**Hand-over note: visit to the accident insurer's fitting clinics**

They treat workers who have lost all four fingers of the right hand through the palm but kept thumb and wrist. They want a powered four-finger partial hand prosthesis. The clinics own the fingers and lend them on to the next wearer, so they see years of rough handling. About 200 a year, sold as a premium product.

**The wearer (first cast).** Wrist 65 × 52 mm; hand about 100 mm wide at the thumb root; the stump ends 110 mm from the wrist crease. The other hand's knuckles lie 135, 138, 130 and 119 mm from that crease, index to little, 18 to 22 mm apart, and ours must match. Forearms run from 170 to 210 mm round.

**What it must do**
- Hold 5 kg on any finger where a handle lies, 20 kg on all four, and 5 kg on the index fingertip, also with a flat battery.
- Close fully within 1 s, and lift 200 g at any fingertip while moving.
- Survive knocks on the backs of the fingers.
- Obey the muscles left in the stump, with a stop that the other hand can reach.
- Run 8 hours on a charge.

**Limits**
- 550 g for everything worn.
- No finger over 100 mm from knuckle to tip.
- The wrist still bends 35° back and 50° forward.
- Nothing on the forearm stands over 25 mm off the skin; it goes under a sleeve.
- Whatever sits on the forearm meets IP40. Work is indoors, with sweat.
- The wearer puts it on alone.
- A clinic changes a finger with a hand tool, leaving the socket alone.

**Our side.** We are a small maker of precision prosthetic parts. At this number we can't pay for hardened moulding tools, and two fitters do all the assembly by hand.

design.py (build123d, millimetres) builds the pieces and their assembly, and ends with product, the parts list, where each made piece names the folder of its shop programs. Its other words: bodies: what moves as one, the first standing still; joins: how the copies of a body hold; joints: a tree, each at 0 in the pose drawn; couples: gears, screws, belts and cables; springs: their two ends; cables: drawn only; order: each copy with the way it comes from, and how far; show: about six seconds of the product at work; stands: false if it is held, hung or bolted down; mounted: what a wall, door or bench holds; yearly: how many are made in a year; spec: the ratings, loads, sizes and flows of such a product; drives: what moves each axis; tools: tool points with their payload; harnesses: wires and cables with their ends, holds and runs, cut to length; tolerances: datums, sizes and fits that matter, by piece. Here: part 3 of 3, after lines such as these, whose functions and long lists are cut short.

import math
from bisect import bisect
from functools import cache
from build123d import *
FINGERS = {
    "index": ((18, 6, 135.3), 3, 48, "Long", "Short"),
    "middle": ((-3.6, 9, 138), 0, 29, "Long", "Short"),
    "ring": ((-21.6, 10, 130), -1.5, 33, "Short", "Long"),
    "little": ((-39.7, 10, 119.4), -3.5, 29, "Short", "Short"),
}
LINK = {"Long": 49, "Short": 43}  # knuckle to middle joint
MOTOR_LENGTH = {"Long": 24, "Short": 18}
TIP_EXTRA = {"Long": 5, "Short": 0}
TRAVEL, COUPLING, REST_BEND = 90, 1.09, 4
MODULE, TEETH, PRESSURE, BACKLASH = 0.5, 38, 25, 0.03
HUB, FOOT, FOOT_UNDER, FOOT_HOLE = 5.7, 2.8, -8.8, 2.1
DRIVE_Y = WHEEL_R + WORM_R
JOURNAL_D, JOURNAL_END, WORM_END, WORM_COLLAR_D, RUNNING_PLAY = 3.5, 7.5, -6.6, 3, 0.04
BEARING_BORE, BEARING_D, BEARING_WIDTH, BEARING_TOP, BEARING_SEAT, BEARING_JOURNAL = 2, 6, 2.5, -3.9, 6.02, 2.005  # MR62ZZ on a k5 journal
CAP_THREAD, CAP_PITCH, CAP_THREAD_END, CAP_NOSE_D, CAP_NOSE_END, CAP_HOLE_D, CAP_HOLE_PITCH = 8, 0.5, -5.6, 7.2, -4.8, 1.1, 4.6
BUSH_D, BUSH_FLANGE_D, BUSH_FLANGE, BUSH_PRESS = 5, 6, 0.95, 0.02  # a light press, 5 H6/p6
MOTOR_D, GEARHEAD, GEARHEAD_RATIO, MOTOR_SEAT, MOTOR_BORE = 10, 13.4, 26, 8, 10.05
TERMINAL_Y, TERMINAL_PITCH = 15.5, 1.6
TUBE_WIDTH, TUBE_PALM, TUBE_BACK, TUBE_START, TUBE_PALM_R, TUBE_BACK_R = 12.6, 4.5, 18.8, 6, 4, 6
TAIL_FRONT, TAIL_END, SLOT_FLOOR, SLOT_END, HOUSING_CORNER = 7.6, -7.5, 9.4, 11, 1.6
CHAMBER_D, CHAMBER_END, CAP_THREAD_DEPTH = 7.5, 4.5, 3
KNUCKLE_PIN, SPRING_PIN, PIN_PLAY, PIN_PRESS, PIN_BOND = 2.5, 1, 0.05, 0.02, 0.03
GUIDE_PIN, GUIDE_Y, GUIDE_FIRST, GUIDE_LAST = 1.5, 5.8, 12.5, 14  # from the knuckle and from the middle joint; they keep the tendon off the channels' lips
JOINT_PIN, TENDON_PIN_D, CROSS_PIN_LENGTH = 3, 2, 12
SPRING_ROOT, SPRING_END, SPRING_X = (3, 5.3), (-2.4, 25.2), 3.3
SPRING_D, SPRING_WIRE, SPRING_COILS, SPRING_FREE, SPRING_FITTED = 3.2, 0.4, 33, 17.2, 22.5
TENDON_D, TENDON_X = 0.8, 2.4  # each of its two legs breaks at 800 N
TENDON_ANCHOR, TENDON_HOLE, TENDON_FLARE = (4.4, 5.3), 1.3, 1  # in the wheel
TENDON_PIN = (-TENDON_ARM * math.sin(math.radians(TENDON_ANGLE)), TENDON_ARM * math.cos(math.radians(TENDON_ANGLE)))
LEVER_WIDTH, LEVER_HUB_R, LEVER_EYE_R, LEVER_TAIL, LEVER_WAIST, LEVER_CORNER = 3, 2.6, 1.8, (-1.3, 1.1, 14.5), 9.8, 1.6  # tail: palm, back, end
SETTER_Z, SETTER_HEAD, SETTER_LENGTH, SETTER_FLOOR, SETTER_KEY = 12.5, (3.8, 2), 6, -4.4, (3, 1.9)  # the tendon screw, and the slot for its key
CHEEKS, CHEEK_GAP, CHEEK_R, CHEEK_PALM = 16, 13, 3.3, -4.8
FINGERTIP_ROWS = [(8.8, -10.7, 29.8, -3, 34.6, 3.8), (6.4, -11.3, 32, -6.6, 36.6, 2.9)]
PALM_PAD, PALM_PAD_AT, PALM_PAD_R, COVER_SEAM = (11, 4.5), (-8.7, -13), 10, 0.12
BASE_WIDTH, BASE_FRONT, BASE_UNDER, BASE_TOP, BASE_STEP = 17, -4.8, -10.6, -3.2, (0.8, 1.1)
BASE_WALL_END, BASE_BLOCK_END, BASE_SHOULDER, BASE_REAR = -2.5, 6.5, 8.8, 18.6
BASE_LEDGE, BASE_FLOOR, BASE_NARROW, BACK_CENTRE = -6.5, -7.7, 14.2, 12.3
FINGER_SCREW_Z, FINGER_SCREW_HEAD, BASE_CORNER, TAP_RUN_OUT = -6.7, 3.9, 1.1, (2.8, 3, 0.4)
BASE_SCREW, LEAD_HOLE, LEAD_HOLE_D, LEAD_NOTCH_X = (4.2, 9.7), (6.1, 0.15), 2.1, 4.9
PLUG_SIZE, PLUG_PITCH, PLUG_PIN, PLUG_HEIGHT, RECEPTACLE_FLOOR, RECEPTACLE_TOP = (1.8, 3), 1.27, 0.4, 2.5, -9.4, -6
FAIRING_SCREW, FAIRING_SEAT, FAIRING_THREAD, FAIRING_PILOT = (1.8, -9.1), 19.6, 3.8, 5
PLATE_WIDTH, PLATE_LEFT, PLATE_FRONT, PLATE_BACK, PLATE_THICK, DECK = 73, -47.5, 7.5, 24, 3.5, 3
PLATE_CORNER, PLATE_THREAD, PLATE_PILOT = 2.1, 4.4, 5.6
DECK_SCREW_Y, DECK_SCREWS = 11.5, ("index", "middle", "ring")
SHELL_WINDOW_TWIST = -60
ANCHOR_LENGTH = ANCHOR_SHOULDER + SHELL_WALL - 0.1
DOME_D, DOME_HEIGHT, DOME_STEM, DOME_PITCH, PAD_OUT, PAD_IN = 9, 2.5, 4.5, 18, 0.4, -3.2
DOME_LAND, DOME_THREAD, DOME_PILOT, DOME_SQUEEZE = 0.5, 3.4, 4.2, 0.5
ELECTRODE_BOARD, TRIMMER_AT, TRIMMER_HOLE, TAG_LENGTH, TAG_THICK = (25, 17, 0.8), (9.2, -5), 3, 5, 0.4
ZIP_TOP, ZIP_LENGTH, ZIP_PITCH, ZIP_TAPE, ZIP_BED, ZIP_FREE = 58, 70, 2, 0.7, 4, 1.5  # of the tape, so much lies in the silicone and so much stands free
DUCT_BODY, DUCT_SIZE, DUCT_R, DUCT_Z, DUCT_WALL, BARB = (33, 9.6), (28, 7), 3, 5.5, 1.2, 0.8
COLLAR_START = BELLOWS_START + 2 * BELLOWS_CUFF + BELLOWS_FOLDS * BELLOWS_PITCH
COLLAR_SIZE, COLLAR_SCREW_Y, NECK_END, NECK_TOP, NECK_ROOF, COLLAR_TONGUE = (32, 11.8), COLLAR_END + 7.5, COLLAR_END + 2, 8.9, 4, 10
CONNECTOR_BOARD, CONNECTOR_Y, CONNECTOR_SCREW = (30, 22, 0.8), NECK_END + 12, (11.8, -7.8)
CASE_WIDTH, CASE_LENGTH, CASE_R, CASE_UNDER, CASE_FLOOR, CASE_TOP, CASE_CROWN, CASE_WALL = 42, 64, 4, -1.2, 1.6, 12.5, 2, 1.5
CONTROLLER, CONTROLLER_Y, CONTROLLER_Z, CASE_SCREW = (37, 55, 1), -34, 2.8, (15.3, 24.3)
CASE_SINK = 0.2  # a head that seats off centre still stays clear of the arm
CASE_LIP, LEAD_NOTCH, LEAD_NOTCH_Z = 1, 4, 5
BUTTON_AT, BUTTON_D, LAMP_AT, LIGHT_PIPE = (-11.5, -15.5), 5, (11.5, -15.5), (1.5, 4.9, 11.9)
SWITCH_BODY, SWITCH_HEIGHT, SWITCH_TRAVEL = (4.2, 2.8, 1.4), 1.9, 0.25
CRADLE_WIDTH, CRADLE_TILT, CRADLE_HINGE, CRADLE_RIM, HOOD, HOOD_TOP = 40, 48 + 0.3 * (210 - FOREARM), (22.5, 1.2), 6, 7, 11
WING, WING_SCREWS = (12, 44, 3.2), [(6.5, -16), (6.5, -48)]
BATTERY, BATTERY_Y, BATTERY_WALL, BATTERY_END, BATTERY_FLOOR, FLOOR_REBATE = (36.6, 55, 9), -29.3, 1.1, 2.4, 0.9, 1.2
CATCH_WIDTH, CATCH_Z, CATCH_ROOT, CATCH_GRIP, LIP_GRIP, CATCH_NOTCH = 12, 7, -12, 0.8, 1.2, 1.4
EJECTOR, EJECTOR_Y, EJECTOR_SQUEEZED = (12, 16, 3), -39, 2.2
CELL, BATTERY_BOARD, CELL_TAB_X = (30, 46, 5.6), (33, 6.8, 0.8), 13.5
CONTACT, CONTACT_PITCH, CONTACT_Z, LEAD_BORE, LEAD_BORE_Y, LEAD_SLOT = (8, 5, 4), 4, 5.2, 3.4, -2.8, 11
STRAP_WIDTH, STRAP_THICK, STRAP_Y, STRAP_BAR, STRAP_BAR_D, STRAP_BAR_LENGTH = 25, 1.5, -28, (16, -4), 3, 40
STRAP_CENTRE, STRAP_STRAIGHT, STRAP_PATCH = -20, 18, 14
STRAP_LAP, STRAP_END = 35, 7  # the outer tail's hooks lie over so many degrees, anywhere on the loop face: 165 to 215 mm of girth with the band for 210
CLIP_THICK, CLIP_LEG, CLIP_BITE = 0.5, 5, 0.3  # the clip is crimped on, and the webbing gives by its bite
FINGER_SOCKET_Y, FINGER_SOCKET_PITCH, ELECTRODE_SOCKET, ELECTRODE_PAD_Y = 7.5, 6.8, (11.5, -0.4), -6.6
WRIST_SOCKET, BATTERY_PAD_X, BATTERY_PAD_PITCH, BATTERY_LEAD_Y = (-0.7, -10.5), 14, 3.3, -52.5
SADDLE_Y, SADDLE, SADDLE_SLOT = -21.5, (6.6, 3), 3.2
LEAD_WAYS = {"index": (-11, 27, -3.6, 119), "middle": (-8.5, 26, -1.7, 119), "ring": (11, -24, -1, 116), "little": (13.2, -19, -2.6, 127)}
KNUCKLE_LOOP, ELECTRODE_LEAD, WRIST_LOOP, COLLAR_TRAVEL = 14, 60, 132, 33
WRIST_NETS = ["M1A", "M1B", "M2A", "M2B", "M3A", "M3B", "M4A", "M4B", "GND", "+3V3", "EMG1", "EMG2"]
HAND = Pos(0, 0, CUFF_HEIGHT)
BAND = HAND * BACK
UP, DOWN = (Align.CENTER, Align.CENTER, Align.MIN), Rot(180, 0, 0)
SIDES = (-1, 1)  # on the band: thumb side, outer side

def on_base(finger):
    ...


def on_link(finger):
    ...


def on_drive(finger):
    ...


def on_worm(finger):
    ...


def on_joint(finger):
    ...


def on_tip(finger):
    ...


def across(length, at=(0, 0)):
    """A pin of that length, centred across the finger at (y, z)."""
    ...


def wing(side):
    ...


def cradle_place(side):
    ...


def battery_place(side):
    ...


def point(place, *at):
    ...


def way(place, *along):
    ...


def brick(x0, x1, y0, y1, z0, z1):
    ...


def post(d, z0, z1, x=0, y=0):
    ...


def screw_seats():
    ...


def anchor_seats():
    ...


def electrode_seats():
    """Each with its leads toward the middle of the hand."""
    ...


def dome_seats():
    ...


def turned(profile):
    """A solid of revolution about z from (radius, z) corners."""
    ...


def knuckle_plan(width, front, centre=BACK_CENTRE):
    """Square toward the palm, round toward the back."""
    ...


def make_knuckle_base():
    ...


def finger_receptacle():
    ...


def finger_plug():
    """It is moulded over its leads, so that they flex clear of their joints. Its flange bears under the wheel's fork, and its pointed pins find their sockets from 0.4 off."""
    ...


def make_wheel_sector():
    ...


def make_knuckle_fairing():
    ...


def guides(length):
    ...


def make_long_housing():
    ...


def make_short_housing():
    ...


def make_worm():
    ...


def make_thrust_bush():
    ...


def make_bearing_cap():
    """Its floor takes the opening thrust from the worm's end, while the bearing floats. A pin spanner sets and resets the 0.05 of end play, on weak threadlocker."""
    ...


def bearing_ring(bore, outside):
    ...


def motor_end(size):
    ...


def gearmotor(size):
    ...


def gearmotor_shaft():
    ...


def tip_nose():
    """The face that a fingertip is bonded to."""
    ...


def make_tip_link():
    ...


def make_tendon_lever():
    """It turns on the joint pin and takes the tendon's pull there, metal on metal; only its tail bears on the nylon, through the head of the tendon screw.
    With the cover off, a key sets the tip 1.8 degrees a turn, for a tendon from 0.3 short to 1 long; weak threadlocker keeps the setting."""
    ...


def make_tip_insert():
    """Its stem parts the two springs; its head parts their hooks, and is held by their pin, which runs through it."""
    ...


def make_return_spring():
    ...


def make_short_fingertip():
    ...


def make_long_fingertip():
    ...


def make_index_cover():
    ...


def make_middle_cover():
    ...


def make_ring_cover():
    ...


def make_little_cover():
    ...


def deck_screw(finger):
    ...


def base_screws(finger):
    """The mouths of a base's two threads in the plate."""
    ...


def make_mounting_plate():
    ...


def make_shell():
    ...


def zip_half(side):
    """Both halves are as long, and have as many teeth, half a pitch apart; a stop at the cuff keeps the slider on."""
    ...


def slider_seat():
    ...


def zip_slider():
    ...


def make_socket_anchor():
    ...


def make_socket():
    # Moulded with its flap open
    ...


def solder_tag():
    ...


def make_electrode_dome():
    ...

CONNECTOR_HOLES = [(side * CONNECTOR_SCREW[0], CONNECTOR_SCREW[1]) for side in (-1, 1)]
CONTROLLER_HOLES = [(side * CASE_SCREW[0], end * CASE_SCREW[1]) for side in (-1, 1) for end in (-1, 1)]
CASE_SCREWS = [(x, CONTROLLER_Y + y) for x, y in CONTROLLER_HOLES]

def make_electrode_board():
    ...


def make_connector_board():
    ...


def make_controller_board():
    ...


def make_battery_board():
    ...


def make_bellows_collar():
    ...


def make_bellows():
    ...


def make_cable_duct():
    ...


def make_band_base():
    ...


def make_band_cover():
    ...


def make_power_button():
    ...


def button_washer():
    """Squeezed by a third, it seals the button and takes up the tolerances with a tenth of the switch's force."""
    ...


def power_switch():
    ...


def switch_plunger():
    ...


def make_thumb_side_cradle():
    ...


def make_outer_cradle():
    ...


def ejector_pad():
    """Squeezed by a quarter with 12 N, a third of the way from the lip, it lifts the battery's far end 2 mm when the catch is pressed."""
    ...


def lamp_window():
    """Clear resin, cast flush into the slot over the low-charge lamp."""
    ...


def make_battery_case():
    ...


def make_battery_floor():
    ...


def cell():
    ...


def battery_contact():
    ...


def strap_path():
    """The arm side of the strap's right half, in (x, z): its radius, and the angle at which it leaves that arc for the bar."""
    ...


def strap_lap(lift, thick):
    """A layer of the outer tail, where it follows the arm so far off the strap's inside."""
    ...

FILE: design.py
def make_strap():
    radius, angle = strap_path()
    fold = STRAP_BAR_D / 2 + STRAP_THICK
    with BuildPart() as strap:
        with BuildSketch(Plane((0, STRAP_Y, STRAP_CENTRE), (1, 0, 0), (0, -1, 0))):
            Circle(radius + STRAP_THICK)
            Circle(radius, mode=Mode.SUBTRACT)
            far = Vector(2 * radius, 0).rotate(Axis.Z, angle)
            Polygon((0, 0), (far.X, far.Y), (far.X, 2 * radius), (-far.X, 2 * radius), (-far.X, far.Y), align=None, mode=Mode.SUBTRACT)
            hook = Rot(0, 0, angle) * Pos(radius + fold, 0) * (knuckle_plan(2 * fold, 0, STRAP_STRAIGHT) - knuckle_plan(STRAP_BAR_D, -1, STRAP_STRAIGHT))
            add([hook, hook.mirror(Plane.YZ)])
        extrude(amount=STRAP_WIDTH / 2, both=True)
        add(strap_lap(STRAP_THICK + STRAP_BAR_D, STRAP_THICK))
        with Locations(clip_place()):
            Box(STRAP_THICK, STRAP_WIDTH, STRAP_END, align=UP)
    return strap.part


def strap_fold(side):
    """On a bar's axis: x points away from the arm, and the strap's tail runs along -z."""
    radius, angle = strap_path()
    return Pos(0, STRAP_Y, STRAP_CENTRE) * Rot(0, 0, 90 - 90 * side) * Rot(0, -angle, 0) * Pos(radius + STRAP_THICK + STRAP_BAR_D / 2, 0, STRAP_STRAIGHT)


def strap_patch():
    return brick(-STRAP_BAR_D / 2, STRAP_BAR_D / 2, -STRAP_WIDTH / 2, STRAP_WIDTH / 2, -STRAP_STRAIGHT, STRAP_PATCH - STRAP_STRAIGHT)


def clip_place():
    radius, angle = strap_path()
    return Pos(0, STRAP_Y, STRAP_CENTRE) * Rot(0, STRAP_LAP - angle, 0) * Pos(radius + STRAP_BAR_D + 1.5 * STRAP_THICK, 0, -STRAP_END)


def make_strap_clip():
    gap = STRAP_THICK - CLIP_BITE
    with BuildPart() as clip:
        with BuildSketch(Plane.XZ):
            add(knuckle_plan(gap + 2 * CLIP_THICK, -CLIP_LEG, 0), rotation=180)
            add(knuckle_plan(gap, -CLIP_LEG - 1, 0), rotation=180, mode=Mode.SUBTRACT)
        extrude(amount=STRAP_WIDTH / 2, both=True)
    return clip.part


# ---------------------------------------------------------------- standard parts
def screw(d, length, head, key, key_depth):
    """head: its (radius, z) corners from the shank up."""
    top = head[-1][1]
    with BuildPart() as part:
        add(turned([(0, -length), (0.38 * d, -length), (d / 2, 0.12 * d - length), *head, (0, top)]))
        with BuildSketch(Plane.XY.offset(top)):
            RegularPolygon(key / 2, 6, major_radius=False)
        extrude(amount=-key_depth, mode=Mode.SUBTRACT)
    return part.part


def cap_screw(d, length):
    r = {1.6: 1.5, 2: 1.9}[d]
    return screw(d, length, [(d / 2, 0), (r, 0), (r, 0.9 * d), (r - 0.1 * d, d)], 1.5, 0.55 * d)


def button_screw(d, length):
    r, h = 0.95 * d, 0.55 * d
    return screw(d, length, [(d / 2, 0), (r, 0), (r, 0.15 * h), (0.88 * r, 0.48 * h), (0.68 * r, 0.78 * h), (0.45 * r, h)], {3: 2, 4: 2.5}[d], 0.6 * h)


def pan_screw(d, length):
    return screw(d, length, [(d / 2, 0), (d, 0), (d, 0.36 * d), (0.6 * d, 0.8 * d)], 1.2, 0.9)


def countersunk_screw(d, length):
    return screw(d, length, [(d / 2, -0.62 * d), (1.12 * d, 0)], 1.3, 0.8)


def dowel(d, length):
    return turned([(0, 0), (0.4 * d, 0), (d / 2, 0.1 * d), (d / 2, length - 0.1 * d), (0.4 * d, length), (0, length)])


def insert(d, length):
    return turned([(d / 2, -length), (d / 2 + 0.5, -length), (d / 2 + 0.5, 0), (d / 2, 0)])


# ---------------------------------------------------------------- assembly
def of_size(size, column=3):
    return [finger for finger, row in FINGERS.items() if row[column] == size]


def spring_ends(finger, side):
    return point(on_joint(finger), side * SPRING_X, *SPRING_ROOT), point(on_tip(finger), side * SPRING_X, *SPRING_END)


def spring_place(finger, side):
    root, end = map(Vector, spring_ends(finger, side))
    return Plane((root + end) / 2, z_dir=end - root).location * Pos(0, 0, -SPRING_FITTED / 2)


def contact_place(side):
    return BAND * cradle_place(side) * Pos(0, HOOD - CASE_LENGTH, CONTACT_Z)


WING_SEATS = [BAND * wing(side) * Pos(side * x, y) for side in SIDES for x, y in WING_SCREWS]
CONNECTOR_PLACE = BAND * Pos(0, CONNECTOR_Y, 0)
CONTROLLER_PLACE = BAND * Pos(0, CONTROLLER_Y, CONTROLLER_Z)
SWITCH_PLACE = BAND * Pos(*BUTTON_AT, CONTROLLER_Z + CONTROLLER[2])
BATTERY_BOARD_PLACE = Plane((0, BATTERY_END - BATTERY[1] / 2, BATTERY_FLOOR + BATTERY_BOARD[1] / 2), (-1, 0, 0), (0, 1, 0)).location


def copies(piece, places):
    return [place * piece for place in places]


if __name__ == "__main__":
    bases, links, drives, worms, joints, tips = ([place(f) for f in FINGERS] for place in (on_base, on_link, on_drive, on_worm, on_joint, on_tip))
    assembly = Compound(children=[
        HAND * make_shell(),  # Shell-1
        HAND * make_socket(),  # Socket-1
        HAND * make_mounting_plate(),  # Mounting plate-1
        *copies(button_screw(3, 6), [HAND * deck_screw(f) for f in DECK_SCREWS]),  # Plate screw
        *copies(make_knuckle_base(), bases),  # Knuckle base
        *copies(countersunk_screw(2, 6), [HAND * place * Pos(0, 0, BASE_FLOOR - BASE_UNDER) for f in FINGERS for place in base_screws(f)]),  # Base screw
        *copies(finger_receptacle(), [base * Pos(*LEAD_HOLE) for base in bases]),  # Finger receptacle
        *copies(finger_plug(), [base * Pos(*LEAD_HOLE) for base in bases]),  # Finger plug

        *copies(make_knuckle_fairing(), bases),  # Knuckle fairing
        *copies(cap_screw(1.6, 4), [base * Pos(side * FAIRING_SCREW[0], FAIRING_SEAT, FAIRING_SCREW[1]) * Rot(-90, 0, 0) for base in bases for side in SIDES]),  # Fairing screw
        *copies(make_wheel_sector(), bases),  # Wheel sector
        *copies(cap_screw(2, 10), [base * Pos(0, -FOOT, FINGER_SCREW_Z) * Rot(90, 0, 0) for base in bases]),  # Finger screw
        *copies(make_long_housing(), map(on_link, of_size("Long"))),  # Long housing
        *copies(make_short_housing(), map(on_link, of_size("Short"))),  # Short housing
        *copies(dowel(KNUCKLE_PIN, 10), [link * across(10) for link in links]),  # Knuckle pin
        *copies(dowel(GUIDE_PIN, 8), [on_link(f) * across(8, at) for f, row in FINGERS.items() for at in guides(LINK[row[3]])]),  # Tendon guide
        *copies(gearmotor("Long"), map(on_drive, of_size("Long"))),  # Long gearmotor
        *copies(gearmotor("Short"), map(on_drive, of_size("Short"))),  # Short gearmotor
        *copies(gearmotor_shaft(), map(on_worm, of_size("Long"))),  # Long gearmotor shaft
        *copies(gearmotor_shaft(), map(on_worm, of_size("Short"))),  # Short gearmotor shaft
        *copies(make_worm(), worms),  # Worm
        *copies(make_thrust_bush(), drives),  # Thrust bush
        *copies(make_bearing_cap(), drives),  # Bearing cap
        *copies(bearing_ring(WORM_COLLAR_D + 0.1, BEARING_D), drives),  # Bearing outer ring
        *copies(bearing_ring(BEARING_BORE, WORM_COLLAR_D), worms),  # Bearing inner ring
        *copies(make_tip_link(), tips),  # Tip link
        *copies(make_tip_insert(), tips),  # Tip insert
        *copies(make_short_fingertip(), map(on_tip, of_size("Short", 4))),  # Short fingertip
        *copies(make_long_fingertip(), map(on_tip, of_size("Long", 4))),  # Long fingertip
        *copies(dowel(JOINT_PIN, CHEEKS), [tip * across(CHEEKS) for tip in tips]),  # Joint pin
        *copies(make_tendon_lever(), tips),  # Tendon lever
        *copies(cap_screw(2, SETTER_LENGTH), [tip * Pos(0, SETTER_FLOOR + SETTER_HEAD[1], SETTER_Z) * Rot(90, 0, 0) for tip in tips]),  # Tendon screw
        *copies(dowel(TENDON_PIN_D, CROSS_PIN_LENGTH), [tip * across(CROSS_PIN_LENGTH, TENDON_PIN) for tip in tips]),  # Tendon pin
        *copies(dowel(SPRING_PIN, CROSS_PIN_LENGTH), [joint * across(CROSS_PIN_LENGTH, SPRING_ROOT) for joint in joints]),  # Spring root pin
        *copies(dowel(SPRING_PIN, CROSS_PIN_LENGTH), [tip * across(CROSS_PIN_LENGTH, SPRING_END) for tip in tips]),  # Spring end pin
        *copies(make_return_spring(), [spring_place(f, side) for f in FINGERS for side in SIDES]),  # Return spring
        on_joint("index") * make_index_cover(),  # Index cover-1
        on_joint("middle") * make_middle_cover(),  # Middle cover-1
        on_joint("ring") * make_ring_cover(),  # Ring cover-1
        on_joint("little") * make_little_cover(),  # Little cover-1
        HAND * zip_half(0),  # Zip palm half-1
        HAND * zip_half(1),  # Zip thumb half-1
        HAND * slider_seat() * zip_slider(),  # Zip slider-1
        *copies(make_socket_anchor(), [HAND * place for place in anchor_seats()]),  # Socket anchor
        *copies(button_screw(4, 4), [HAND * place for place in screw_seats()[:-1]]),  # Shell screw
        HAND * screw_seats()[-1] * button_screw(4, 6),  # Collar screw-1
        *copies(make_electrode_dome(), [HAND * place for place in dome_seats()]),  # Electrode dome
        *copies(make_electrode_board(), [HAND * place * Pos(0, 0, PAD_OUT) for place in electrode_seats()]),  # Electrode board
        HAND * dome_seats()[-1] * Pos(0, 0, PAD_OUT) * solder_tag(),  # Solder tag-1
        *copies(pan_screw(2, 3), [HAND * place * Pos(0, 0, PAD_OUT + ELECTRODE_BOARD[2]) for place in dome_seats()[:-1]]),  # Dome screw
        HAND * dome_seats()[-1] * Pos(0, 0, PAD_OUT + TAG_THICK) * pan_screw(2, 3),  # Dome screw
        BAND * make_bellows_collar(),  # Bellows collar-1
        BAND * Pos(0, COLLAR_SCREW_Y, NECK_TOP) * insert(4, 4),  # Collar insert-1
        CONNECTOR_PLACE * make_connector_board(),  # Connector board-1
        *copies(insert(2, 3), [CONNECTOR_PLACE * Pos(*at) for at in CONNECTOR_HOLES]),  # Board insert
        *copies(pan_screw(2, 3), [CONNECTOR_PLACE * Pos(*at, CONNECTOR_BOARD[2]) for at in CONNECTOR_HOLES]),  # Board screw
        BAND * make_bellows(),  # Bellows-1
        BAND * make_cable_duct(),  # Cable duct-1
        BAND * make_band_base(),  # Band base-1
        CONTROLLER_PLACE * make_controller_board(),  # Controller board-1
        SWITCH_PLACE * power_switch(),  # Power switch-1
        SWITCH_PLACE * switch_plunger(),  # Switch plunger-1
        BAND * make_band_cover(),  # Band cover-1
        BAND * Pos(*BUTTON_AT) * make_power_button(),  # Power button-1
        BAND * Pos(*BUTTON_AT) * button_washer(),  # Button washer-1
        BAND * Pos(*LAMP_AT) * post(*LIGHT_PIPE),  # Light pipe-1
        *copies(insert(2, 3), [CONTROLLER_PLACE * Pos(*at, CONTROLLER[2]) * DOWN for at in CONTROLLER_HOLES]),  # Cover insert
        *copies(countersunk_screw(2, 8), [BAND * Pos(*at, CASE_UNDER + CASE_SINK) * DOWN for at in CASE_SCREWS]),  # Cover screw
        BAND * cradle_place(-1) * make_thumb_side_cradle(),  # Thumb side cradle-1
        BAND * cradle_place(1) * make_outer_cradle(),  # Outer cradle-1
        *copies(insert(2, 3), WING_SEATS),  # Cradle insert
        *copies(countersunk_screw(2, 4), [place * Pos(0, 0, CASE_FLOOR) for place in WING_SEATS]),  # Cradle screw
        *copies(battery_contact(), map(contact_place, SIDES)),  # Battery contact
        *copies(ejector_pad(), [BAND * cradle_place(side) * Pos(0, EJECTOR_Y, CASE_FLOOR - EJECTOR_SQUEEZED) for side in SIDES]),  # Ejector pad
        *copies(make_battery_case(), map(battery_place, SIDES)),  # Battery case
        *copies(lamp_window(), map(battery_place, SIDES)),  # Lamp window
        *copies(make_battery_floor(), map(battery_place, SIDES)),  # Battery floor
        *copies(cell(), map(battery_place, SIDES)),  # Cell
        *copies(make_battery_board(), [battery_place(side) * BATTERY_BOARD_PLACE for side in SIDES]),  # Battery board
        *copies(dowel(STRAP_BAR_D, STRAP_BAR_LENGTH), [BAND * strap_fold(side) * Rot(0, 0, 90) * across(STRAP_BAR_LENGTH) for side in SIDES]),  # Strap bar
        BAND * make_strap(),  # Strap-1
        BAND * strap_fold(-1) * strap_patch(),  # Strap patch-1
        BAND * strap_lap(STRAP_THICK, STRAP_BAR_D),  # Strap hook tape-1
        BAND * clip_place() * make_strap_clip(),  # Strap clip-1
    ])


# ---------------------------------------------------------------- product
def made(name, material, finish, **more):
    return {name: {"folder": name.lower().replace(" ", "_"), "material": material, "finish": finish, **more}}


def tapped(d, pitch, place, start, end, male=False):
    return {"male": male, "d": d, "pitch": pitch, "from": point(place, *start), "to": point(place, *end)}


HERE = Pos(0, 0, 0)
BLACK, GLOSS, GREY, RUBBER = "#1b1b1d plastic", "#0e0f12 paint", "#45484b plastic", "#151716 rubber"
ANODISED = "#202125 anodised"
MOTOR_WATTS, MOTOR_RPM = {"Long": 1.5, "Short": 1}, 19000  # closing freely, for under a second at a time, on the batteries' 7.4 V
MOTOR_TORQUE = {"Long": (1.5, 3.6), "Short": (0.92, 2.9)}  # mN m without end, and at the bridges' limits of 1 and 0.8 A; both are wound for 3.6 mN m/A
GEARHEAD_EFFICIENCY, WORM_EFFICIENCY = 0.81, 0.3  # the worm's with its thrust bush
GEARMOTOR = {size: f"DC motor {MOTOR_D} x {MOTOR_LENGTH[size]} mm, 4.5 V {MOTOR_WATTS[size]} W, with suppression capacitor and planetary gearbox {GEARHEAD_RATIO}:1" for size in LINK}
BEARING, ZIP = "ball bearing MR62ZZ 2 x 6 x 2.5", f"closed-end zip no. 3, {ZIP_LENGTH} mm"
HOUSING_THREAD = [tapped(CAP_THREAD, CAP_PITCH, Pos(0, DRIVE_Y, TAIL_END), (0, 0, 0), (0, 0, CAP_THREAD_DEPTH))]
PIECES = {
    **made("Shell", "PA12", "#202226 paint"),
    **made("Socket", "silicone", "#2f2c30 rubber"),
    **made("Mounting plate", "aluminium 7075-T6", ANODISED, threads=[
        *(tapped(3, 0.5, deck_screw(f), (0, 0, -DECK), (0, 0, -DECK - PLATE_THICK)) for f in DECK_SCREWS),
        *(tapped(2, 0.4, place, (0, 0, 0), (0, 0, -PLATE_THREAD)) for f in FINGERS for place in base_screws(f))]),
    # Aged to H1025, yield 1000 MPa: the index fingertip's load brings the top of the foot's pocket near 500
    **made("Knuckle base", "stainless steel 17-4PH", "stainless steel", threads=[
        tapped(2, 0.4, Pos(0, 0, FINGER_SCREW_Z), (0, FOOT, 0), (0, BASE_BLOCK_END, 0)),
        *(tapped(1.6, 0.35, Pos(side * FAIRING_SCREW[0], BASE_REAR, FAIRING_SCREW[1]), (0, 0, 0), (0, -FAIRING_THREAD, 0)) for side in SIDES)]),
    **made("Knuckle fairing", "PA12", GLOSS),
    # Its teeth hold the rated load out to the fingertip. The true grade is C17200 TH04 (ASTM B196), bought aged: yield 1070 MPa at least, 38 to 44 HRC
    **made("Wheel sector", "beryllium copper", "bronze"),
    **made("Long housing", "aluminium 7075-T6", ANODISED, threads=HOUSING_THREAD),
    **made("Short housing", "aluminium 7075-T6", ANODISED, threads=HOUSING_THREAD),
    **made("Worm", "stainless steel 420", "stainless steel"),
    **made("Thrust bush", "phosphor bronze", "bronze"),
    **made("Bearing cap", "phosphor bronze", "bronze", threads=[tapped(CAP_THREAD, CAP_PITCH, HERE, (0, 0, TAIL_END), (0, 0, CAP_THREAD_END), True)]),
    **made("Tip link", "PA12", BLACK),
    **made("Tendon lever", "phosphor bronze", "bronze", threads=[tapped(2, 0.4, Pos(0, 0, SETTER_Z), (0, LEVER_TAIL[0], 0), (0, LEVER_TAIL[1], 0))]),
    **made("Tip insert", "PA12", "white plastic"),
    **made("Short fingertip", "PA12", BLACK),
    **made("Long fingertip", "PA12", BLACK),
    **made("Return spring", "spring steel", "steel"),
    **{name: piece for f in FINGERS for name, piece in made(f"{f.title()} cover", "silicone", RUBBER).items()},
    **made("Socket anchor", "stainless steel 303", "stainless steel", threads=[tapped(4, 0.7, HERE, (0, 0, ANCHOR_LENGTH), (0, 0, 0))]),
    **made("Electrode dome", "titanium grade 2", "titanium", threads=[tapped(2, 0.4, Pos(0, 0, PAD_OUT), (0, 0, 0), (0, 0, -DOME_THREAD))]),
    **{name: piece for kind in ("Electrode", "Connector", "Controller", "Battery") for name, piece in made(f"{kind} board", "FR4", "green plastic").items()},
    **made("Bellows collar", "PA12", BLACK),
    **made("Bellows", "silicone", "#3a3c3d rubber"),
    **made("Cable duct", "PA12", GLOSS),
    **made("Band base", "PA12", GREY),
    **made("Band cover", "PA12", GREY),
    **made("Power button", "PA12", GREY),
    **made("Thumb side cradle", "PA12", GREY),
    **made("Outer cradle", "PA12", GREY),
    **made("Battery case", "PA12", "#aab0b6 plastic"),
    **made("Battery floor", "PA12", "#aab0b6 plastic"),
    **made("Strap", "fabric", "black fabric"),
    **made("Strap clip", "stainless steel 304", "stainless steel"),
    **{f"{size} gearmotor": {"bought": GEARMOTOR[size], "material": "steel", "finish": "nickel", "grams": grams} for size, grams in (("Long", 17.5), ("Short", 13.5))},
    **{f"{size} gearmotor shaft": {"bought": GEARMOTOR[size], "material": "steel", "finish": "stainless steel", "grams": 0.17} for size in LINK},
    "Bearing outer ring": {"bought": BEARING, "material": "bearing steel 100Cr6", "finish": "steel", "grams": 0.15},
    "Bearing inner ring": {"bought": BEARING, "material": "bearing steel 100Cr6", "finish": "steel", "grams": 0.05},
    "Zip palm half": {"bought": ZIP, "material": "fabric", "finish": "#0c0c0d plastic", "grams": 0.6},
    "Zip thumb half": {"bought": ZIP, "material": "fabric", "finish": "#0c0c0d plastic", "grams": 0.6},
    "Zip slider": {"bought": ZIP, "material": "zinc", "finish": GLOSS, "grams": 1},
    "Cell": {"bought": "high-rate lithium polymer cell 563046, 3.7 V 800 mAh 10C, with 6 A protection circuit and thermistor", "finish": "aluminium", "grams": 16},
    "Battery contact": {"bought": "spring-loaded battery connector, 2 pins, 5 A", "material": "PBT-GF30", "finish": "black plastic", "grams": 0.4},
    **{name: {"bought": "tactile switch KMR241G, 4 N, 32 V 50 mA", "material": "PBT-GF30", "finish": "black plastic"} for name in ("Power switch", "Switch plunger")},
    "Finger receptacle": {"bought": "socket strip 1.27 mm, 2 pins, 1 A, with leads", "material": "PBT-GF30", "finish": "black plastic", "grams": 0.05},
    "Finger plug": {"bought": "plug 1.27 mm, 2 pins, 1 A, overmoulded on its leads", "material": "PBT-GF30", "finish": "black plastic", "grams": 0.04},
    "Button washer": {"bought": "soft polyurethane foam washer 5 x 7 x 1.5, self-adhesive", "material": "foam", "finish": "black rubber", "grams": 0.01},
    "Ejector pad": {"bought": "microcellular polyurethane foam pad 12 x 16 x 3, self-adhesive", "material": "foam", "finish": "black rubber", "grams": 0.14},
    "Light pipe": {"bought": "light pipe 1.5 x 7", "material": "acrylic", "finish": "clear", "grams": 0.02},
    "Lamp window": {"bought": "clear UV-curing resin", "material": "resin", "finish": "clear", "grams": 0.004},
    "Strap patch": {"bought": "hook-and-loop tape 25 mm, a mated pair", "material": "fabric", "finish": "black fabric", "grams": 0.25},
    "Strap hook tape": {"bought": "hook tape 25 x 25 mm", "material": "fabric", "finish": "black fabric", "grams": 0.3},
    "Strap bar": {"bought": "ISO2338 3x40"},
    "Solder tag": {"bought": "solder tag for M2, tinned brass", "material": "brass C260", "finish": "tin", "grams": 0.06},
    **{name: {"bought": f"hardened dowel pin ISO 8734 {size}, C1", "material": "stainless steel 420", "finish": "stainless steel"}
       for name, size in (("Knuckle pin", "2.5 x 10"), ("Tendon guide", "1.5 x 8"), ("Tendon pin", "2 x 12"), ("Joint pin", "3 x 16"))},
    "Spring root pin": {"bought": "ISO2338 1x12"},
    "Spring end pin": {"bought": "ISO2338 1x12"},
    "Finger screw": {"bought": "ISO4762 M2x10", "finish": "blackened steel"},
    **{f"{name} screw": {"bought": size, "finish": "stainless steel"} for name, size in {
        "Fairing": "ISO4762 M1.6x4", "Tendon": "ISO4762 M2x6", "Base": "ISO10642 M2x6", "Plate": "ISO7380 M3x6", "Shell": "ISO7380 M4x4", "Collar": "ISO7380 M4x6",
        "Dome": "ISO7045 M2x3", "Board": "ISO7045 M2x3", "Cover": "ISO10642 M2x8", "Cradle": "ISO10642 M2x4"}.items()},
    **{f"{name} insert": {"bought": "INSERT M2x3"} for name in ("Board", "Cover", "Cradle")},
    "Collar insert": {"bought": "INSERT M4x4"},
}


def named(finger, piece):
    """That finger's copy of a piece."""
    if piece == "cover":
        return f"{finger.title()} cover-1"
    if piece[0].islower():
        column = 4 if piece == "fingertip" else 3
        size = FINGERS[finger][column]
        return f"{size} {piece}-{of_size(size, column).index(finger) + 1}"
    return f"{piece}-{list(FINGERS).index(finger) + 1}"


def numbered(piece, count):
    return [f"{piece}-{k + 1}" for k in range(count)]


def pair(finger, piece):
    k = list(FINGERS).index(finger)
    return numbered(piece, 8)[2 * k:2 * k + 2]


def springs(finger):
    return pair(finger, "Return spring")


def finger_bodies(f):
    return {
        f"{f} link": [*(named(f, piece) for piece in ("housing", "gearmotor", "Thrust bush", "Bearing cap", "Bearing outer ring", "Knuckle pin", "Joint pin", "Spring root pin")),
                      *pair(f, "Tendon guide")],
        f"{f} worm": [named(f, piece) for piece in ("Worm", "gearmotor shaft", "Bearing inner ring")],
        f"{f} tip": [*(named(f, piece) for piece in ("Tip link", "Tip insert", "fingertip", "Tendon lever", "Tendon screw", "Tendon pin", "Spring end pin", "cover")), *springs(f)],
    }


def finger_joins(f):
    pairs = [("Finger receptacle", "Knuckle base", "glue"), ("Finger plug", "Wheel sector", "glue"),
             ("Thrust bush", "housing", "press"), ("Bearing inner ring", "Worm", "press"), ("Tendon pin", "Tendon lever", "glue"),
             ("gearmotor", "housing", "glue"),  # seated dry; retaining compound is then wicked in along its back, away from the channels
             ("Bearing cap", "housing", "glue"),  # weak threadlocker, which a pin spanner breaks
             ("Knuckle pin", "housing", "glue"), ("Joint pin", "housing", "glue"), ("Spring root pin", "housing", "glue"),
             ("Spring end pin", "Tip link", "glue"), ("fingertip", "Tip link", "glue"),
             ("cover", "Tip link", "press"), ("cover", "fingertip", "press"), ("cover", "housing", "press")]  # stretched on, and pulled off by hand
    return [[named(f, a), named(f, b), how] for a, b, how in pairs] + [[name, named(f, "housing"), "glue"] for name in pair(f, "Tendon guide")]


def finger_joints(f):
    bend, axis = FINGERS[f][2], way(on_base(f), 1, 0, 0)
    return [
        {"name": f"{f} knuckle", "type": "hinge", "on": "frame", "moves": f"{f} link", "at": point(on_base(f), 0, 0, 0), "axis": axis, "range": [-bend, TRAVEL - bend]},
        {"name": f"{f} worm", "type": "hinge", "on": f"{f} link", "moves": f"{f} worm", "at": point(on_drive(f), 0, 0, 0), "axis": way(on_drive(f), 0, 0, 1)},
        {"name": f"{f} middle joint", "type": "hinge", "on": f"{f} link", "moves": f"{f} tip", "at": point(on_joint(f), 0, 0, 0), "axis": axis,
         "range": [-COUPLING * bend, COUPLING * (TRAVEL - bend)], "flexes": named(f, "cover")},
    ]


def finger_couples(f):
    return [
        {"follows": f"{f} worm", "drive": f"{f} knuckle", "ratio": TEETH, "between": [named(f, "Worm"), named(f, "Wheel sector")]},
        # The tendon only pulls: a push on the back of the tip folds it further, against the spring
        {"follows": f"{f} middle joint", "drive": f"{f} knuckle", "ratio": COUPLING, "cable": True},
    ]


def tendon(f, side):
    """Half of a ready-made cord of pre-stretched braided polyethylene: it passes through the wheel, and the pin in the lever takes its two eyes."""
    x = side * TENDON_X
    anchor, pin = Vector(point(on_base(f), x, *TENDON_ANCHOR)), Vector(point(on_tip(f), x, *TENDON_PIN))
    first, last = (Vector(point(on_link(f), x, y + (GUIDE_PIN + TENDON_D) / 2, z)) for y, z in guides(LINK[FINGERS[f][3]]))
    stations = [("frame", anchor, first - anchor), (f"{f} link", first, last - first), (f"{f} link", last, last - first), (f"{f} tip", pin, pin - last)]
    return {"d": TENDON_D, "finish": "white cord", "through": [[body, at, along.normalized()] for body, at, along in stations]}


def finger_drive(f):
    ratio = GEARHEAD_RATIO * TEETH
    rated, peak = (round(torque / 1000 * ratio * GEARHEAD_EFFICIENCY * WORM_EFFICIENCY, 2) for torque in MOTOR_TORQUE[FINGERS[f][3]])
    return {"joint": f"{f} knuckle", "by": [named(f, "gearmotor"), named(f, "gearmotor shaft")], "rated": rated, "peak": peak, "speed": round(6 * MOTOR_RPM / ratio)}


def dab(on, place, at, along):
    return {"by": "glue", "on": on, "at": point(place, *at), "along": way(place, *along)}


def motor_wires(k, start, end):
    return [[f"M{k}{pole}", f"{start}.{n}", f"{end}.{n}", f"AWG32 flex {colour}", 0.45] for n, pole, colour in ((1, "A", "brown"), (2, "B", "black"))]


def motor_harness(k, f):
    """The plug's leads pass over the knuckle axis, in at the window and up beside the motor, sleeved against the tendon."""
    link, base, end = on_link(f), on_base(f), motor_end(FINGERS[f][3])
    return {
        "name": f"{f.title()} motor", "after": named(f, "Finger plug"),
        "ends": {
            "motor": {"on": named(f, "gearmotor"), "by": "solder", "at": point(link, 0, TERMINAL_Y, end + 0.7), "out": way(link, 0.9, -1, 0), "row": way(link, 1, 0, 0), "pitch": TERMINAL_PITCH},
            "plug": {"on": named(f, "Finger plug"), "by": "lead", "at": point(base, *LEAD_HOLE, RECEPTACLE_TOP + PLUG_HEIGHT),
                     "out": way(base, 0, 0, 1), "row": way(base, 0, 1, 0), "pitch": PLUG_PITCH}},
        "holds": {"lug": dab(named(f, "housing"), link, (6.1, 6.9, 6.8), (0.3, -0.6, -1))},
        "runs": [{"via": ["motor", end + 3, *(point(link, *at) for at in ((3.3, 11.5, end + 1), (3.6, 7.6, end - 4), (3.6, 7.5, 14), (5, 7.4, 10))), "lug"], "cover": "shrink"},
                 ["lug", KNUCKLE_LOOP, "plug"]],
        "wires": motor_wires(k, "motor", "plug"),
    }


def knuckle_harness(k, f):
    """From the receptacle in the base, through plate and deck, and along the back of the shell; it is plugged with the collar drawn out."""
    base = on_base(f)
    gap, far, z, length = LEAD_WAYS[f]
    socket, turn = (k - 2.5) * FINGER_SOCKET_PITCH, math.copysign(5, far)
    bight = [(far - turn + turn * math.sin(k * math.pi / 4), 95 + 4.5 * math.cos(k * math.pi / 4), z) for k in range(5)]
    loop = [(gap, 118, -5), (gap, 104, -3), (gap + turn / 3, 101, z), (gap + turn, 99.5, z), *bight, (socket + turn, 92, min(z + 2, 0.5)), (socket + turn / 4, 90, 1.2)]
    return {
        "name": f"{f.title()} knuckle", "after": "Plate screw-3",
        "ends": {
            "base": {"on": named(f, "Finger receptacle"), "by": "lead", "at": point(base, *LEAD_HOLE, RECEPTACLE_FLOOR), "out": way(base, 0, 0, -1), "row": way(base, 0, 1, 0), "pitch": PLUG_PITCH},
            "board": {"board": "Connector board-1", "ref": f"J{k + 1}", "fitted_in_place": True, "keyed": "by a numbered sleeve"}},
        "runs": [{"via": ["base", length, point(base, *LEAD_HOLE, BASE_UNDER - 12), *(point(BAND, *at) for at in loop), "board"], "cover": "shrink", "dressed": True}],
        "wires": motor_wires(k, "base", "board"),
    }


def electrode_harness(k):
    """Bonded to the socket beside its pads, and plugged with the collar drawn out. The thumb side electrode's plug also takes the lead of the reference dome."""
    side, first_pin = SIDES[k - 1], 3 - k
    cores = (("+3V3", "red"), (f"EMG>EMG{k}", "white"), ("VREF", "yellow"), ("GND", "black"))
    loop = [point(BAND, side * x, y, z) for x, y, z in ((17, 70, -4.5), (17, 62, -3.8), (19, 58.5, -1), (22, 62, 1.5), (22, 68, 2))]
    harness = {
        "name": f"Electrode {k}", "after": "@socket",
        "ends": {"pads": {"board": f"Electrode board-{k}", "ref": "J1", "out": way(electrode_seats()[k - 1], 0, -1, 0.3)}, "plug": {"board": "Connector board-1", "ref": f"J{k + 5}"}},
        "holds": {"relief": dab("Socket-1", BAND, (side * 15, 79, side * -0.3 - 4.8), (0, -1, 0))},
        "runs": [{"via": ["pads", 14, "relief", ELECTRODE_LEAD - 14, *loop, "plug"], "cover": "twisted"}],
        "wires": [[net, f"pads.{n + 1}", f"plug.{n + first_pin}", f"AWG32 flex {colour}", 0.01] for n, (net, colour) in enumerate(cores)],
    }
    if k == 1:
        tag = HAND * dome_seats()[-1]
        harness["ends"]["tag"] = {"on": "Solder tag-1", "by": "solder", "at": point(tag, -TAG_LENGTH, 0, PAD_OUT + TAG_THICK), "out": way(tag, -1, 0, 0.2)}
        harness["runs"].append(["tag", 14, "relief"])
        harness["wires"].append(["SKIN", "tag.1", "plug.1", "AWG32 flex green", 0.001])
    return harness


def wrist_harness():
    """In a loose braid, potted into the collar and clamped by the cover; as the wrist bends, its loop in the band's case pays out 36 mm or takes in 26."""
    colours = ["red", "black", "orange", "brown", "yellow", "green", "blue", "violet", "black", "red", "white", "grey"]
    loop = [(1, 36, DUCT_Z), (8, 4, DUCT_Z), (8.4, -15, 7), (13, -35, 7.5), (2, -48, 8), (-8, -37, 7.5)]
    return {
        "name": "Wrist", "after": "Cable duct-1",
        "ends": {"hand": {"board": "Connector board-1", "ref": "J1", "after": "Connector board-1"}, "band": {"board": "Controller board-1", "ref": "J1", "after": "@band"}},
        "holds": {"collar": dab("Bellows collar-1", BAND, (0, COLLAR_START - 1, DUCT_Z - 0.5), (0, -1, 0)),
                  "case": {"by": "Band cover-1", "at": point(BAND, WRIST_SOCKET[0], SADDLE_Y, CONTROLLER_Z + CONTROLLER[2] + SADDLE_SLOT / 2), "along": way(BAND, 0, 1, 0), "after": "@band cover"}},
        "runs": [["hand", 8.5, "collar"], {"via": ["collar", WRIST_LOOP, *(point(BAND, *at) for at in loop), "case"], "cover": "braid"}, ["case", 6, "band"]],
        "wires": [[net, f"hand.{k + 1}", f"band.{len(WRIST_NETS) - k}", f"AWG30 flex {colour}", 0.4 if net[0] == "M" else 0.02] for k, (net, colour) in enumerate(zip(WRIST_NETS, colours))],
    }


def battery_harness(k):
    side, nets = SIDES[k - 1], ["BAT+", "MID", "GND"][k - 1:k + 1]
    contact = contact_place(side) * Pos(0, LEAD_BORE_Y, 0)
    return {
        "name": f"Battery {k}", "after": "@band",
        "ends": {"contact": {"on": f"Battery contact-{k}", "by": "lead", "at": point(contact, -side * CONTACT[0] / 2, 0, 0), "out": way(contact, -side, 0, 0), "row": way(contact, 0, 1, 0), "pitch": 1.2},
                 "pads": {"board": "Controller board-1", "ref": f"J{k + 1}", "out": way(BAND, side, 0, 0.3)}},
        # Bedded in silicone on the base's tongue, which fills the notch as the cover goes on.
        "holds": {"notch": dab("Band base-1", BAND, (side * (CASE_WIDTH - CASE_WALL) / 2, BATTERY_LEAD_Y, LEAD_NOTCH_Z + 0.3), (side, 0, 0))},
        "runs": [["contact", 27, point(contact, -side * CRADLE_WIDTH / 2, 0, 0), "notch", 5.5, "pads"]],
        "wires": [[net, f"contact.{n}", f"pads.{n}", f"AWG22 PTFE {colour}", 1.9] for n, (net, colour) in enumerate(zip(nets, ("grey", "black")), 1)],
    }


def put(names, place=None, along=(0, 0, 1), travel=20, **more):
    step = {"put": [names] if isinstance(names, str) else names, **more}
    return step if place is None else {**step, "from": way(place, *along), "travel": travel}


def finger_order(f):
    def fit(piece, *how, **more):
        return put([named(f, name) for name in piece.split(", ")], *how, **more)

    link, tip, back, sideways = on_link(f), on_tip(f), (0, 0, -1), (1, 0, 0)
    return {"group": f"{f} finger", "steps": [
        fit("housing"), fit("Thrust bush", link, back), fit("Worm", link, back), fit("Bearing inner ring, Bearing outer ring", link, back, 8), fit("Bearing cap", link, back, 8),
        fit("gearmotor, gearmotor shaft", link, (0, 0, 1), 55), put(pair(f, "Tendon guide"), link, sideways),
        fit("Wheel sector", link, (0, -1, 0)), fit("Knuckle pin", link, sideways), fit("Finger plug", link, sideways, 8),
        {"group": f"{f} tip", "steps": [
            fit("Tip link"), fit("Tip insert", spring_place(f, 1), back, 25), *(put(name, spring_place(f, 1), back, 25) for name in springs(f)),
            fit("Spring end pin", tip, sideways), fit("fingertip", tip * tip_nose().location),
            {"group": f"{f} lever", "steps": [fit("Tendon lever"), fit("Tendon pin", tip, sideways), fit("Tendon screw", tip, (0, -1, 0), 8)]},
            put(f"@{f} lever", tip, back)]},
        # The tendon is threaded first; its eyes go over the ends of the lever's pin before the cheeks slide over them and shut them in
        put(f"@{f} tip", tip), fit("Joint pin", tip, sideways), fit("Spring root pin", tip, sideways), fit("cover", tip, (0, 0, 1), 70),
    ]}


def battery_order(k, side):
    """The finished battery is tucked under the lip, against the contact pins, and swung down past the catch."""
    place = battery_place(side)
    return [{"group": f"battery {k}", "steps": [
        put(f"Battery case-{k}"), put(f"Lamp window-{k}", in_place="poured"),
        {"group": f"cell {k}", "steps": [put(f"Cell-{k}"), put(f"Battery board-{k}", place, (0, -1, 0), 5)]},
        put(f"@cell {k}", place, (0, 0, -1)), put(f"Battery floor-{k}", place, (0, 0, -1))]},
        put(f"@battery {k}", turn={"at": point(place, 0, LIP_GRIP / 2 - BATTERY[1] / 2, CATCH_Z), "axis": way(place, 1, 0, 0), "angle": 12},
            path=[way(place, 0, 3, 0.6), way(place, 0, 0, 20)])]


CRADLES = ["Thumb side cradle-1", "Outer cradle-1"]
# Every screw but the tendons' goes in on medium threadlocker.
ORDER = [
    put("Shell-1"),
    {"group": "knuckle row", "steps": [put("Mounting plate-1"), *(step for f in FINGERS for step in (
        put(named(f, "Knuckle base"), on_base(f)), put(named(f, "Finger receptacle"), on_base(f)), put(pair(f, "Base screw"), on_base(f)),
        put(named(f, "Knuckle fairing"), on_base(f), (0, 1, 0), 30), put(pair(f, "Fairing screw"), on_base(f), (0, 1, 0), 8)))]},
    put("@knuckle row", HAND, travel=40),
    *(put(f"Plate screw-{k}", path=[way(deck_screw(f), 0, 0, 15), (-FINGERS[f][0][0], -DECK_SCREW_Y, -100)]) for k, f in enumerate(DECK_SCREWS, 1)),
    *(step for f in reversed(FINGERS) for step in (
        finger_order(f), put(f"@{f} finger", on_base(f), travel=25), put(named(f, "Finger screw"), on_base(f), (0, -1, 0), 14))),
    {"group": "socket", "steps": [
        # Zip and anchors are laid into the tool, and come out of it with the socket
        put("Socket-1"), put(["Zip palm half-1", "Zip thumb half-1", "Zip slider-1"], slider_seat()),
        *(put(f"Electrode dome-{k}", place, (0, 0, -1), 8) for k, place in enumerate(dome_seats(), 1)),
        *(put(f"Electrode board-{k}", place) for k, place in enumerate(electrode_seats(), 1)), put("Solder tag-1", dome_seats()[-1]),
        *(put(f"Dome screw-{k}", place) for k, place in enumerate(dome_seats(), 1))]},
    put("@socket", Rot(0, 0, SHELL_WINDOW_TWIST + 20), (1, 0, 0), 100),
    # The socket goes in folded; as its wall springs open, the anchors in it come out into their seats in the shell
    *(put(f"Socket anchor-{k}", place, (0, 0, -1), 8) for k, place in enumerate(anchor_seats(), 1)),
    *(put(f"Shell screw-{k}", place, travel=8) for k, place in enumerate(screw_seats()[:-1], 1)),
    {"group": "collar", "steps": [
        put("Bellows collar-1"), put(["Collar insert-1", *numbered("Board insert", 2)], BAND), put("Bellows-1", BAND, (0, -1, 0)), put("Cable duct-1", BAND, (0, -1, 0)),
        put("Connector board-1", BAND, (0, 1, 0)), put(numbered("Board screw", 2), BAND)]},

    put("@collar", path=[way(BAND, 0, -13, 0), way(BAND, 0, 13 - COLLAR_TRAVEL, 2)]), put("Collar screw-1", BAND),
    {"group": "band", "steps": [
        put("Band base-1"), *(put(f"Cradle insert-{k}", place) for k, place in enumerate(WING_SEATS, 1)),
        *(put(name, BAND * wing(side)) for name, side in zip(CRADLES, SIDES)), *(put(f"Cradle screw-{k}", place) for k, place in enumerate(WING_SEATS, 1)),
        *(put(f"Ejector pad-{k}", BAND * wing(side)) for k, side in enumerate(SIDES, 1)),
        put(numbered("Battery contact", 2), BAND, (0, 1, 0), 8), put(numbered("Strap bar", 2), BAND, (0, -1, 0), 45),
        {"group": "controller", "steps": [put("Controller board-1"), put(["Power switch-1", "Switch plunger-1"], BAND)]}, put("@controller", BAND)]},
    put("@band", BAND, (0, 0, -1), 12),
    {"group": "band cover", "steps": [put("Band cover-1"), put([*numbered("Cover insert", 4), "Light pipe-1", "Button washer-1"], BAND, (0, 0, -1)), put("Power button-1", BAND, (0, 0, -1))]},
    put("@band cover", BAND), put(numbered("Cover screw", 4), BAND, (0, 0, -1), 12),
    # The tapes are sewn to the strap before it is threaded, and the wearer presses them down
    put("Strap-1", in_place="threaded"), put(["Strap patch-1", "Strap hook tape-1"], BAND, (0, -1, 0), 30), put("Strap clip-1", BAND * clip_place(), (0, 0, -1), 8),
    *(step for k, side in enumerate(SIDES, 1) for step in battery_order(k, side)),
]


def grip(seconds, *bends):
    return {"move": {f"{f} knuckle": bend - FINGERS[f][2] for f, bend in zip(FINGERS, bends)}, "seconds": seconds}


product = {
    "name": "Powered four-finger partial hand prosthesis",
    "yearly": 200,
    "pieces": PIECES,
    "bodies": {"frame": ["Shell-1"], "button": ["Power button-1", "Button washer-1", "Switch plunger-1"], **{name: body for f in FINGERS for name, body in finger_bodies(f).items()}},
    "joins": [
        ["Mounting plate-1", "Shell-1", "glue"],
        *(join for f in FINGERS for join in finger_joins(f)),
        *(["Socket-1", name, "overmould"] for name in [*numbered("Socket anchor", 3), "Zip palm half-1", "Zip thumb half-1"]),
        *(["Bellows-1", name, "press"] for name in ("Bellows collar-1", "Cable duct-1")),  # its cuffs are stretched over barbs
        ["Power switch-1", "Controller board-1", "solder"], ["Button washer-1", "Power button-1", "glue"], ["Light pipe-1", "Band cover-1", "glue"],
        # The knurled inserts are melted in
        *([name, "Bellows collar-1", "press"] for name in ["Collar insert-1", *numbered("Board insert", 2)]),
        *([name, "Band cover-1", "press"] for name in numbered("Cover insert", 4)),
        *([name, "Band base-1", "press"] for name in numbered("Cradle insert", 4)),
        *(join for k, tray in enumerate(CRADLES, 1) for join in (
            [f"Battery contact-{k}", tray, "glue"], [f"Ejector pad-{k}", tray, "glue"], [f"Battery case-{k}", tray, "snap"], [f"Battery floor-{k}", f"Battery case-{k}", "glue"],
            [f"Cell-{k}", f"Battery floor-{k}", "glue"], [f"Cell-{k}", f"Battery board-{k}", "solder"], [f"Battery board-{k}", f"Battery case-{k}", "glue"],
            [f"Lamp window-{k}", f"Battery case-{k}", "glue"], [f"Strap bar-{k}", tray, "glue"])),
        ["Strap patch-1", "Strap-1", "sew"], ["Strap hook tape-1", "Strap-1", "sew"], ["Strap clip-1", "Strap-1", "crimp"],
    ],
    "joints": [
        *(joint for f in FINGERS for joint in finger_joints(f)),
        {"name": "power button", "type": "slide", "on": "frame", "moves": "button", "at": point(SWITCH_PLACE, 0, 0, 0), "axis": way(BAND, 0, 0, -1), "range": [0, SWITCH_TRAVEL]},
    ],
    "couples": [couple for f in FINGERS for couple in finger_couples(f)],
    "springs": [{"copy": name, "from": [f"{f} link", spring_ends(f, side)[0]], "to": [f"{f} tip", spring_ends(f, side)[1]]}
                for f in FINGERS for name, side in zip(springs(f), SIDES)],
    "drives": [finger_drive(f) for f in FINGERS],
    "tools": [{"on": named(f, "fingertip"), "at": point(on_tip(f), 0, -9, 34 + TIP_EXTRA[FINGERS[f][4]]), "payload_kg": 0.2} for f in FINGERS],
    # Rails: 7.4 V from the two cells in series, 1.5 A with four fingers at their rated torque and 3.6 A at most, through a 5 A fuse in each battery and
    # on the controller; 3.3 V, 30 mA, from the controller's regulator; 1.65 V from the divider on the connector board.
    # Motors: index and middle on bridge U2, limited to 1 A, ring and little on U3, limited to 0.8 A, by the wrist harness, the connector board and the plug at each knuckle.
    # Sensors: two electrodes send their envelopes, freed of mains hum and trimmed to the wearer, to filtered analogue inputs of U1, by their leads and the wrist harness;
    # the motion sensor is on the controller; a stall is read from the shunts, and U1 cuts that motor after 0.2 s.
    # There are no brakes or encoders: the worms lock themselves. A press of the power button clears a latch beside U1, which puts both bridges to sleep
    # and so cuts the drives, even if U1 hangs; only a fresh pulse from U1 sets the latch again.
    "harnesses": [*(harness(k, f) for harness in (motor_harness, knuckle_harness) for k, f in enumerate(FINGERS, 1)), wrist_harness(),
                  *(harness(k) for harness in (electrode_harness, battery_harness) for k in (1, 2))],
    "cables": [tendon(f, side) for f in FINGERS for side in SIDES],
    "order": ORDER,
    "show": [{"move": {"power button": SWITCH_TRAVEL}, "seconds": 0.2}, {"move": {"power button": 0}, "seconds": 0.1},
             grip(0.6, 0, 0, 0, 0), grip(0.9, 85, 85, 85, 85), grip(0.8, 0, 85, 85, 85), grip(0.8, 0, 0, 0, 0), grip(0.7, 55, 55, 0, 0), grip(0.7, 55, 55, 60, 65),
             grip(0.8, 10, 10, 10, 10), grip(0.7, *(row[2] for row in FINGERS.values()))],
    "tolerances": {
        "Thrust bush": {"features": [{"at": [(BUSH_D + BUSH_PRESS) / 2, 0, (CHAMBER_END + JOURNAL_END) / 2], "size": "h6"}]},
        **{f"{size} housing": {"features": [{"at": [0, DRIVE_Y, (CHAMBER_END + JOURNAL_END) / 2], "size": "H6"}]} for size in LINK},
    },
    "stands": False,
    "mounted": ["Socket-1", "Strap-1"],  # worn on the hand and the forearm
    "spec": {
        "grams": 490,
        "volts": 7.4, "run_hours": 8,
        "ip": 40,  # of band and batteries; the knuckles are open round their wheels
        # 5 kg a finger, 20 kg in all, on the grip pads, where a handle lies; and a pinch of the thumb on the index fingertip.
        "loads": [*({"on": named(f, "housing"), "newtons": 49, "way": way(on_link(f), 0, 1, 0), "at": point(on_link(f), 0, TUBE_PALM, LINK[row[3]] + PALM_PAD_AT[1])}
                    for f, row in FINGERS.items()),
                  {"on": named("index", "fingertip"), "newtons": 49, "way": way(on_tip("index"), 0, 1, 0), "at": point(on_tip("index"), 0, *FINGERTIP_ROWS[-1][1:3])}],
    },
}
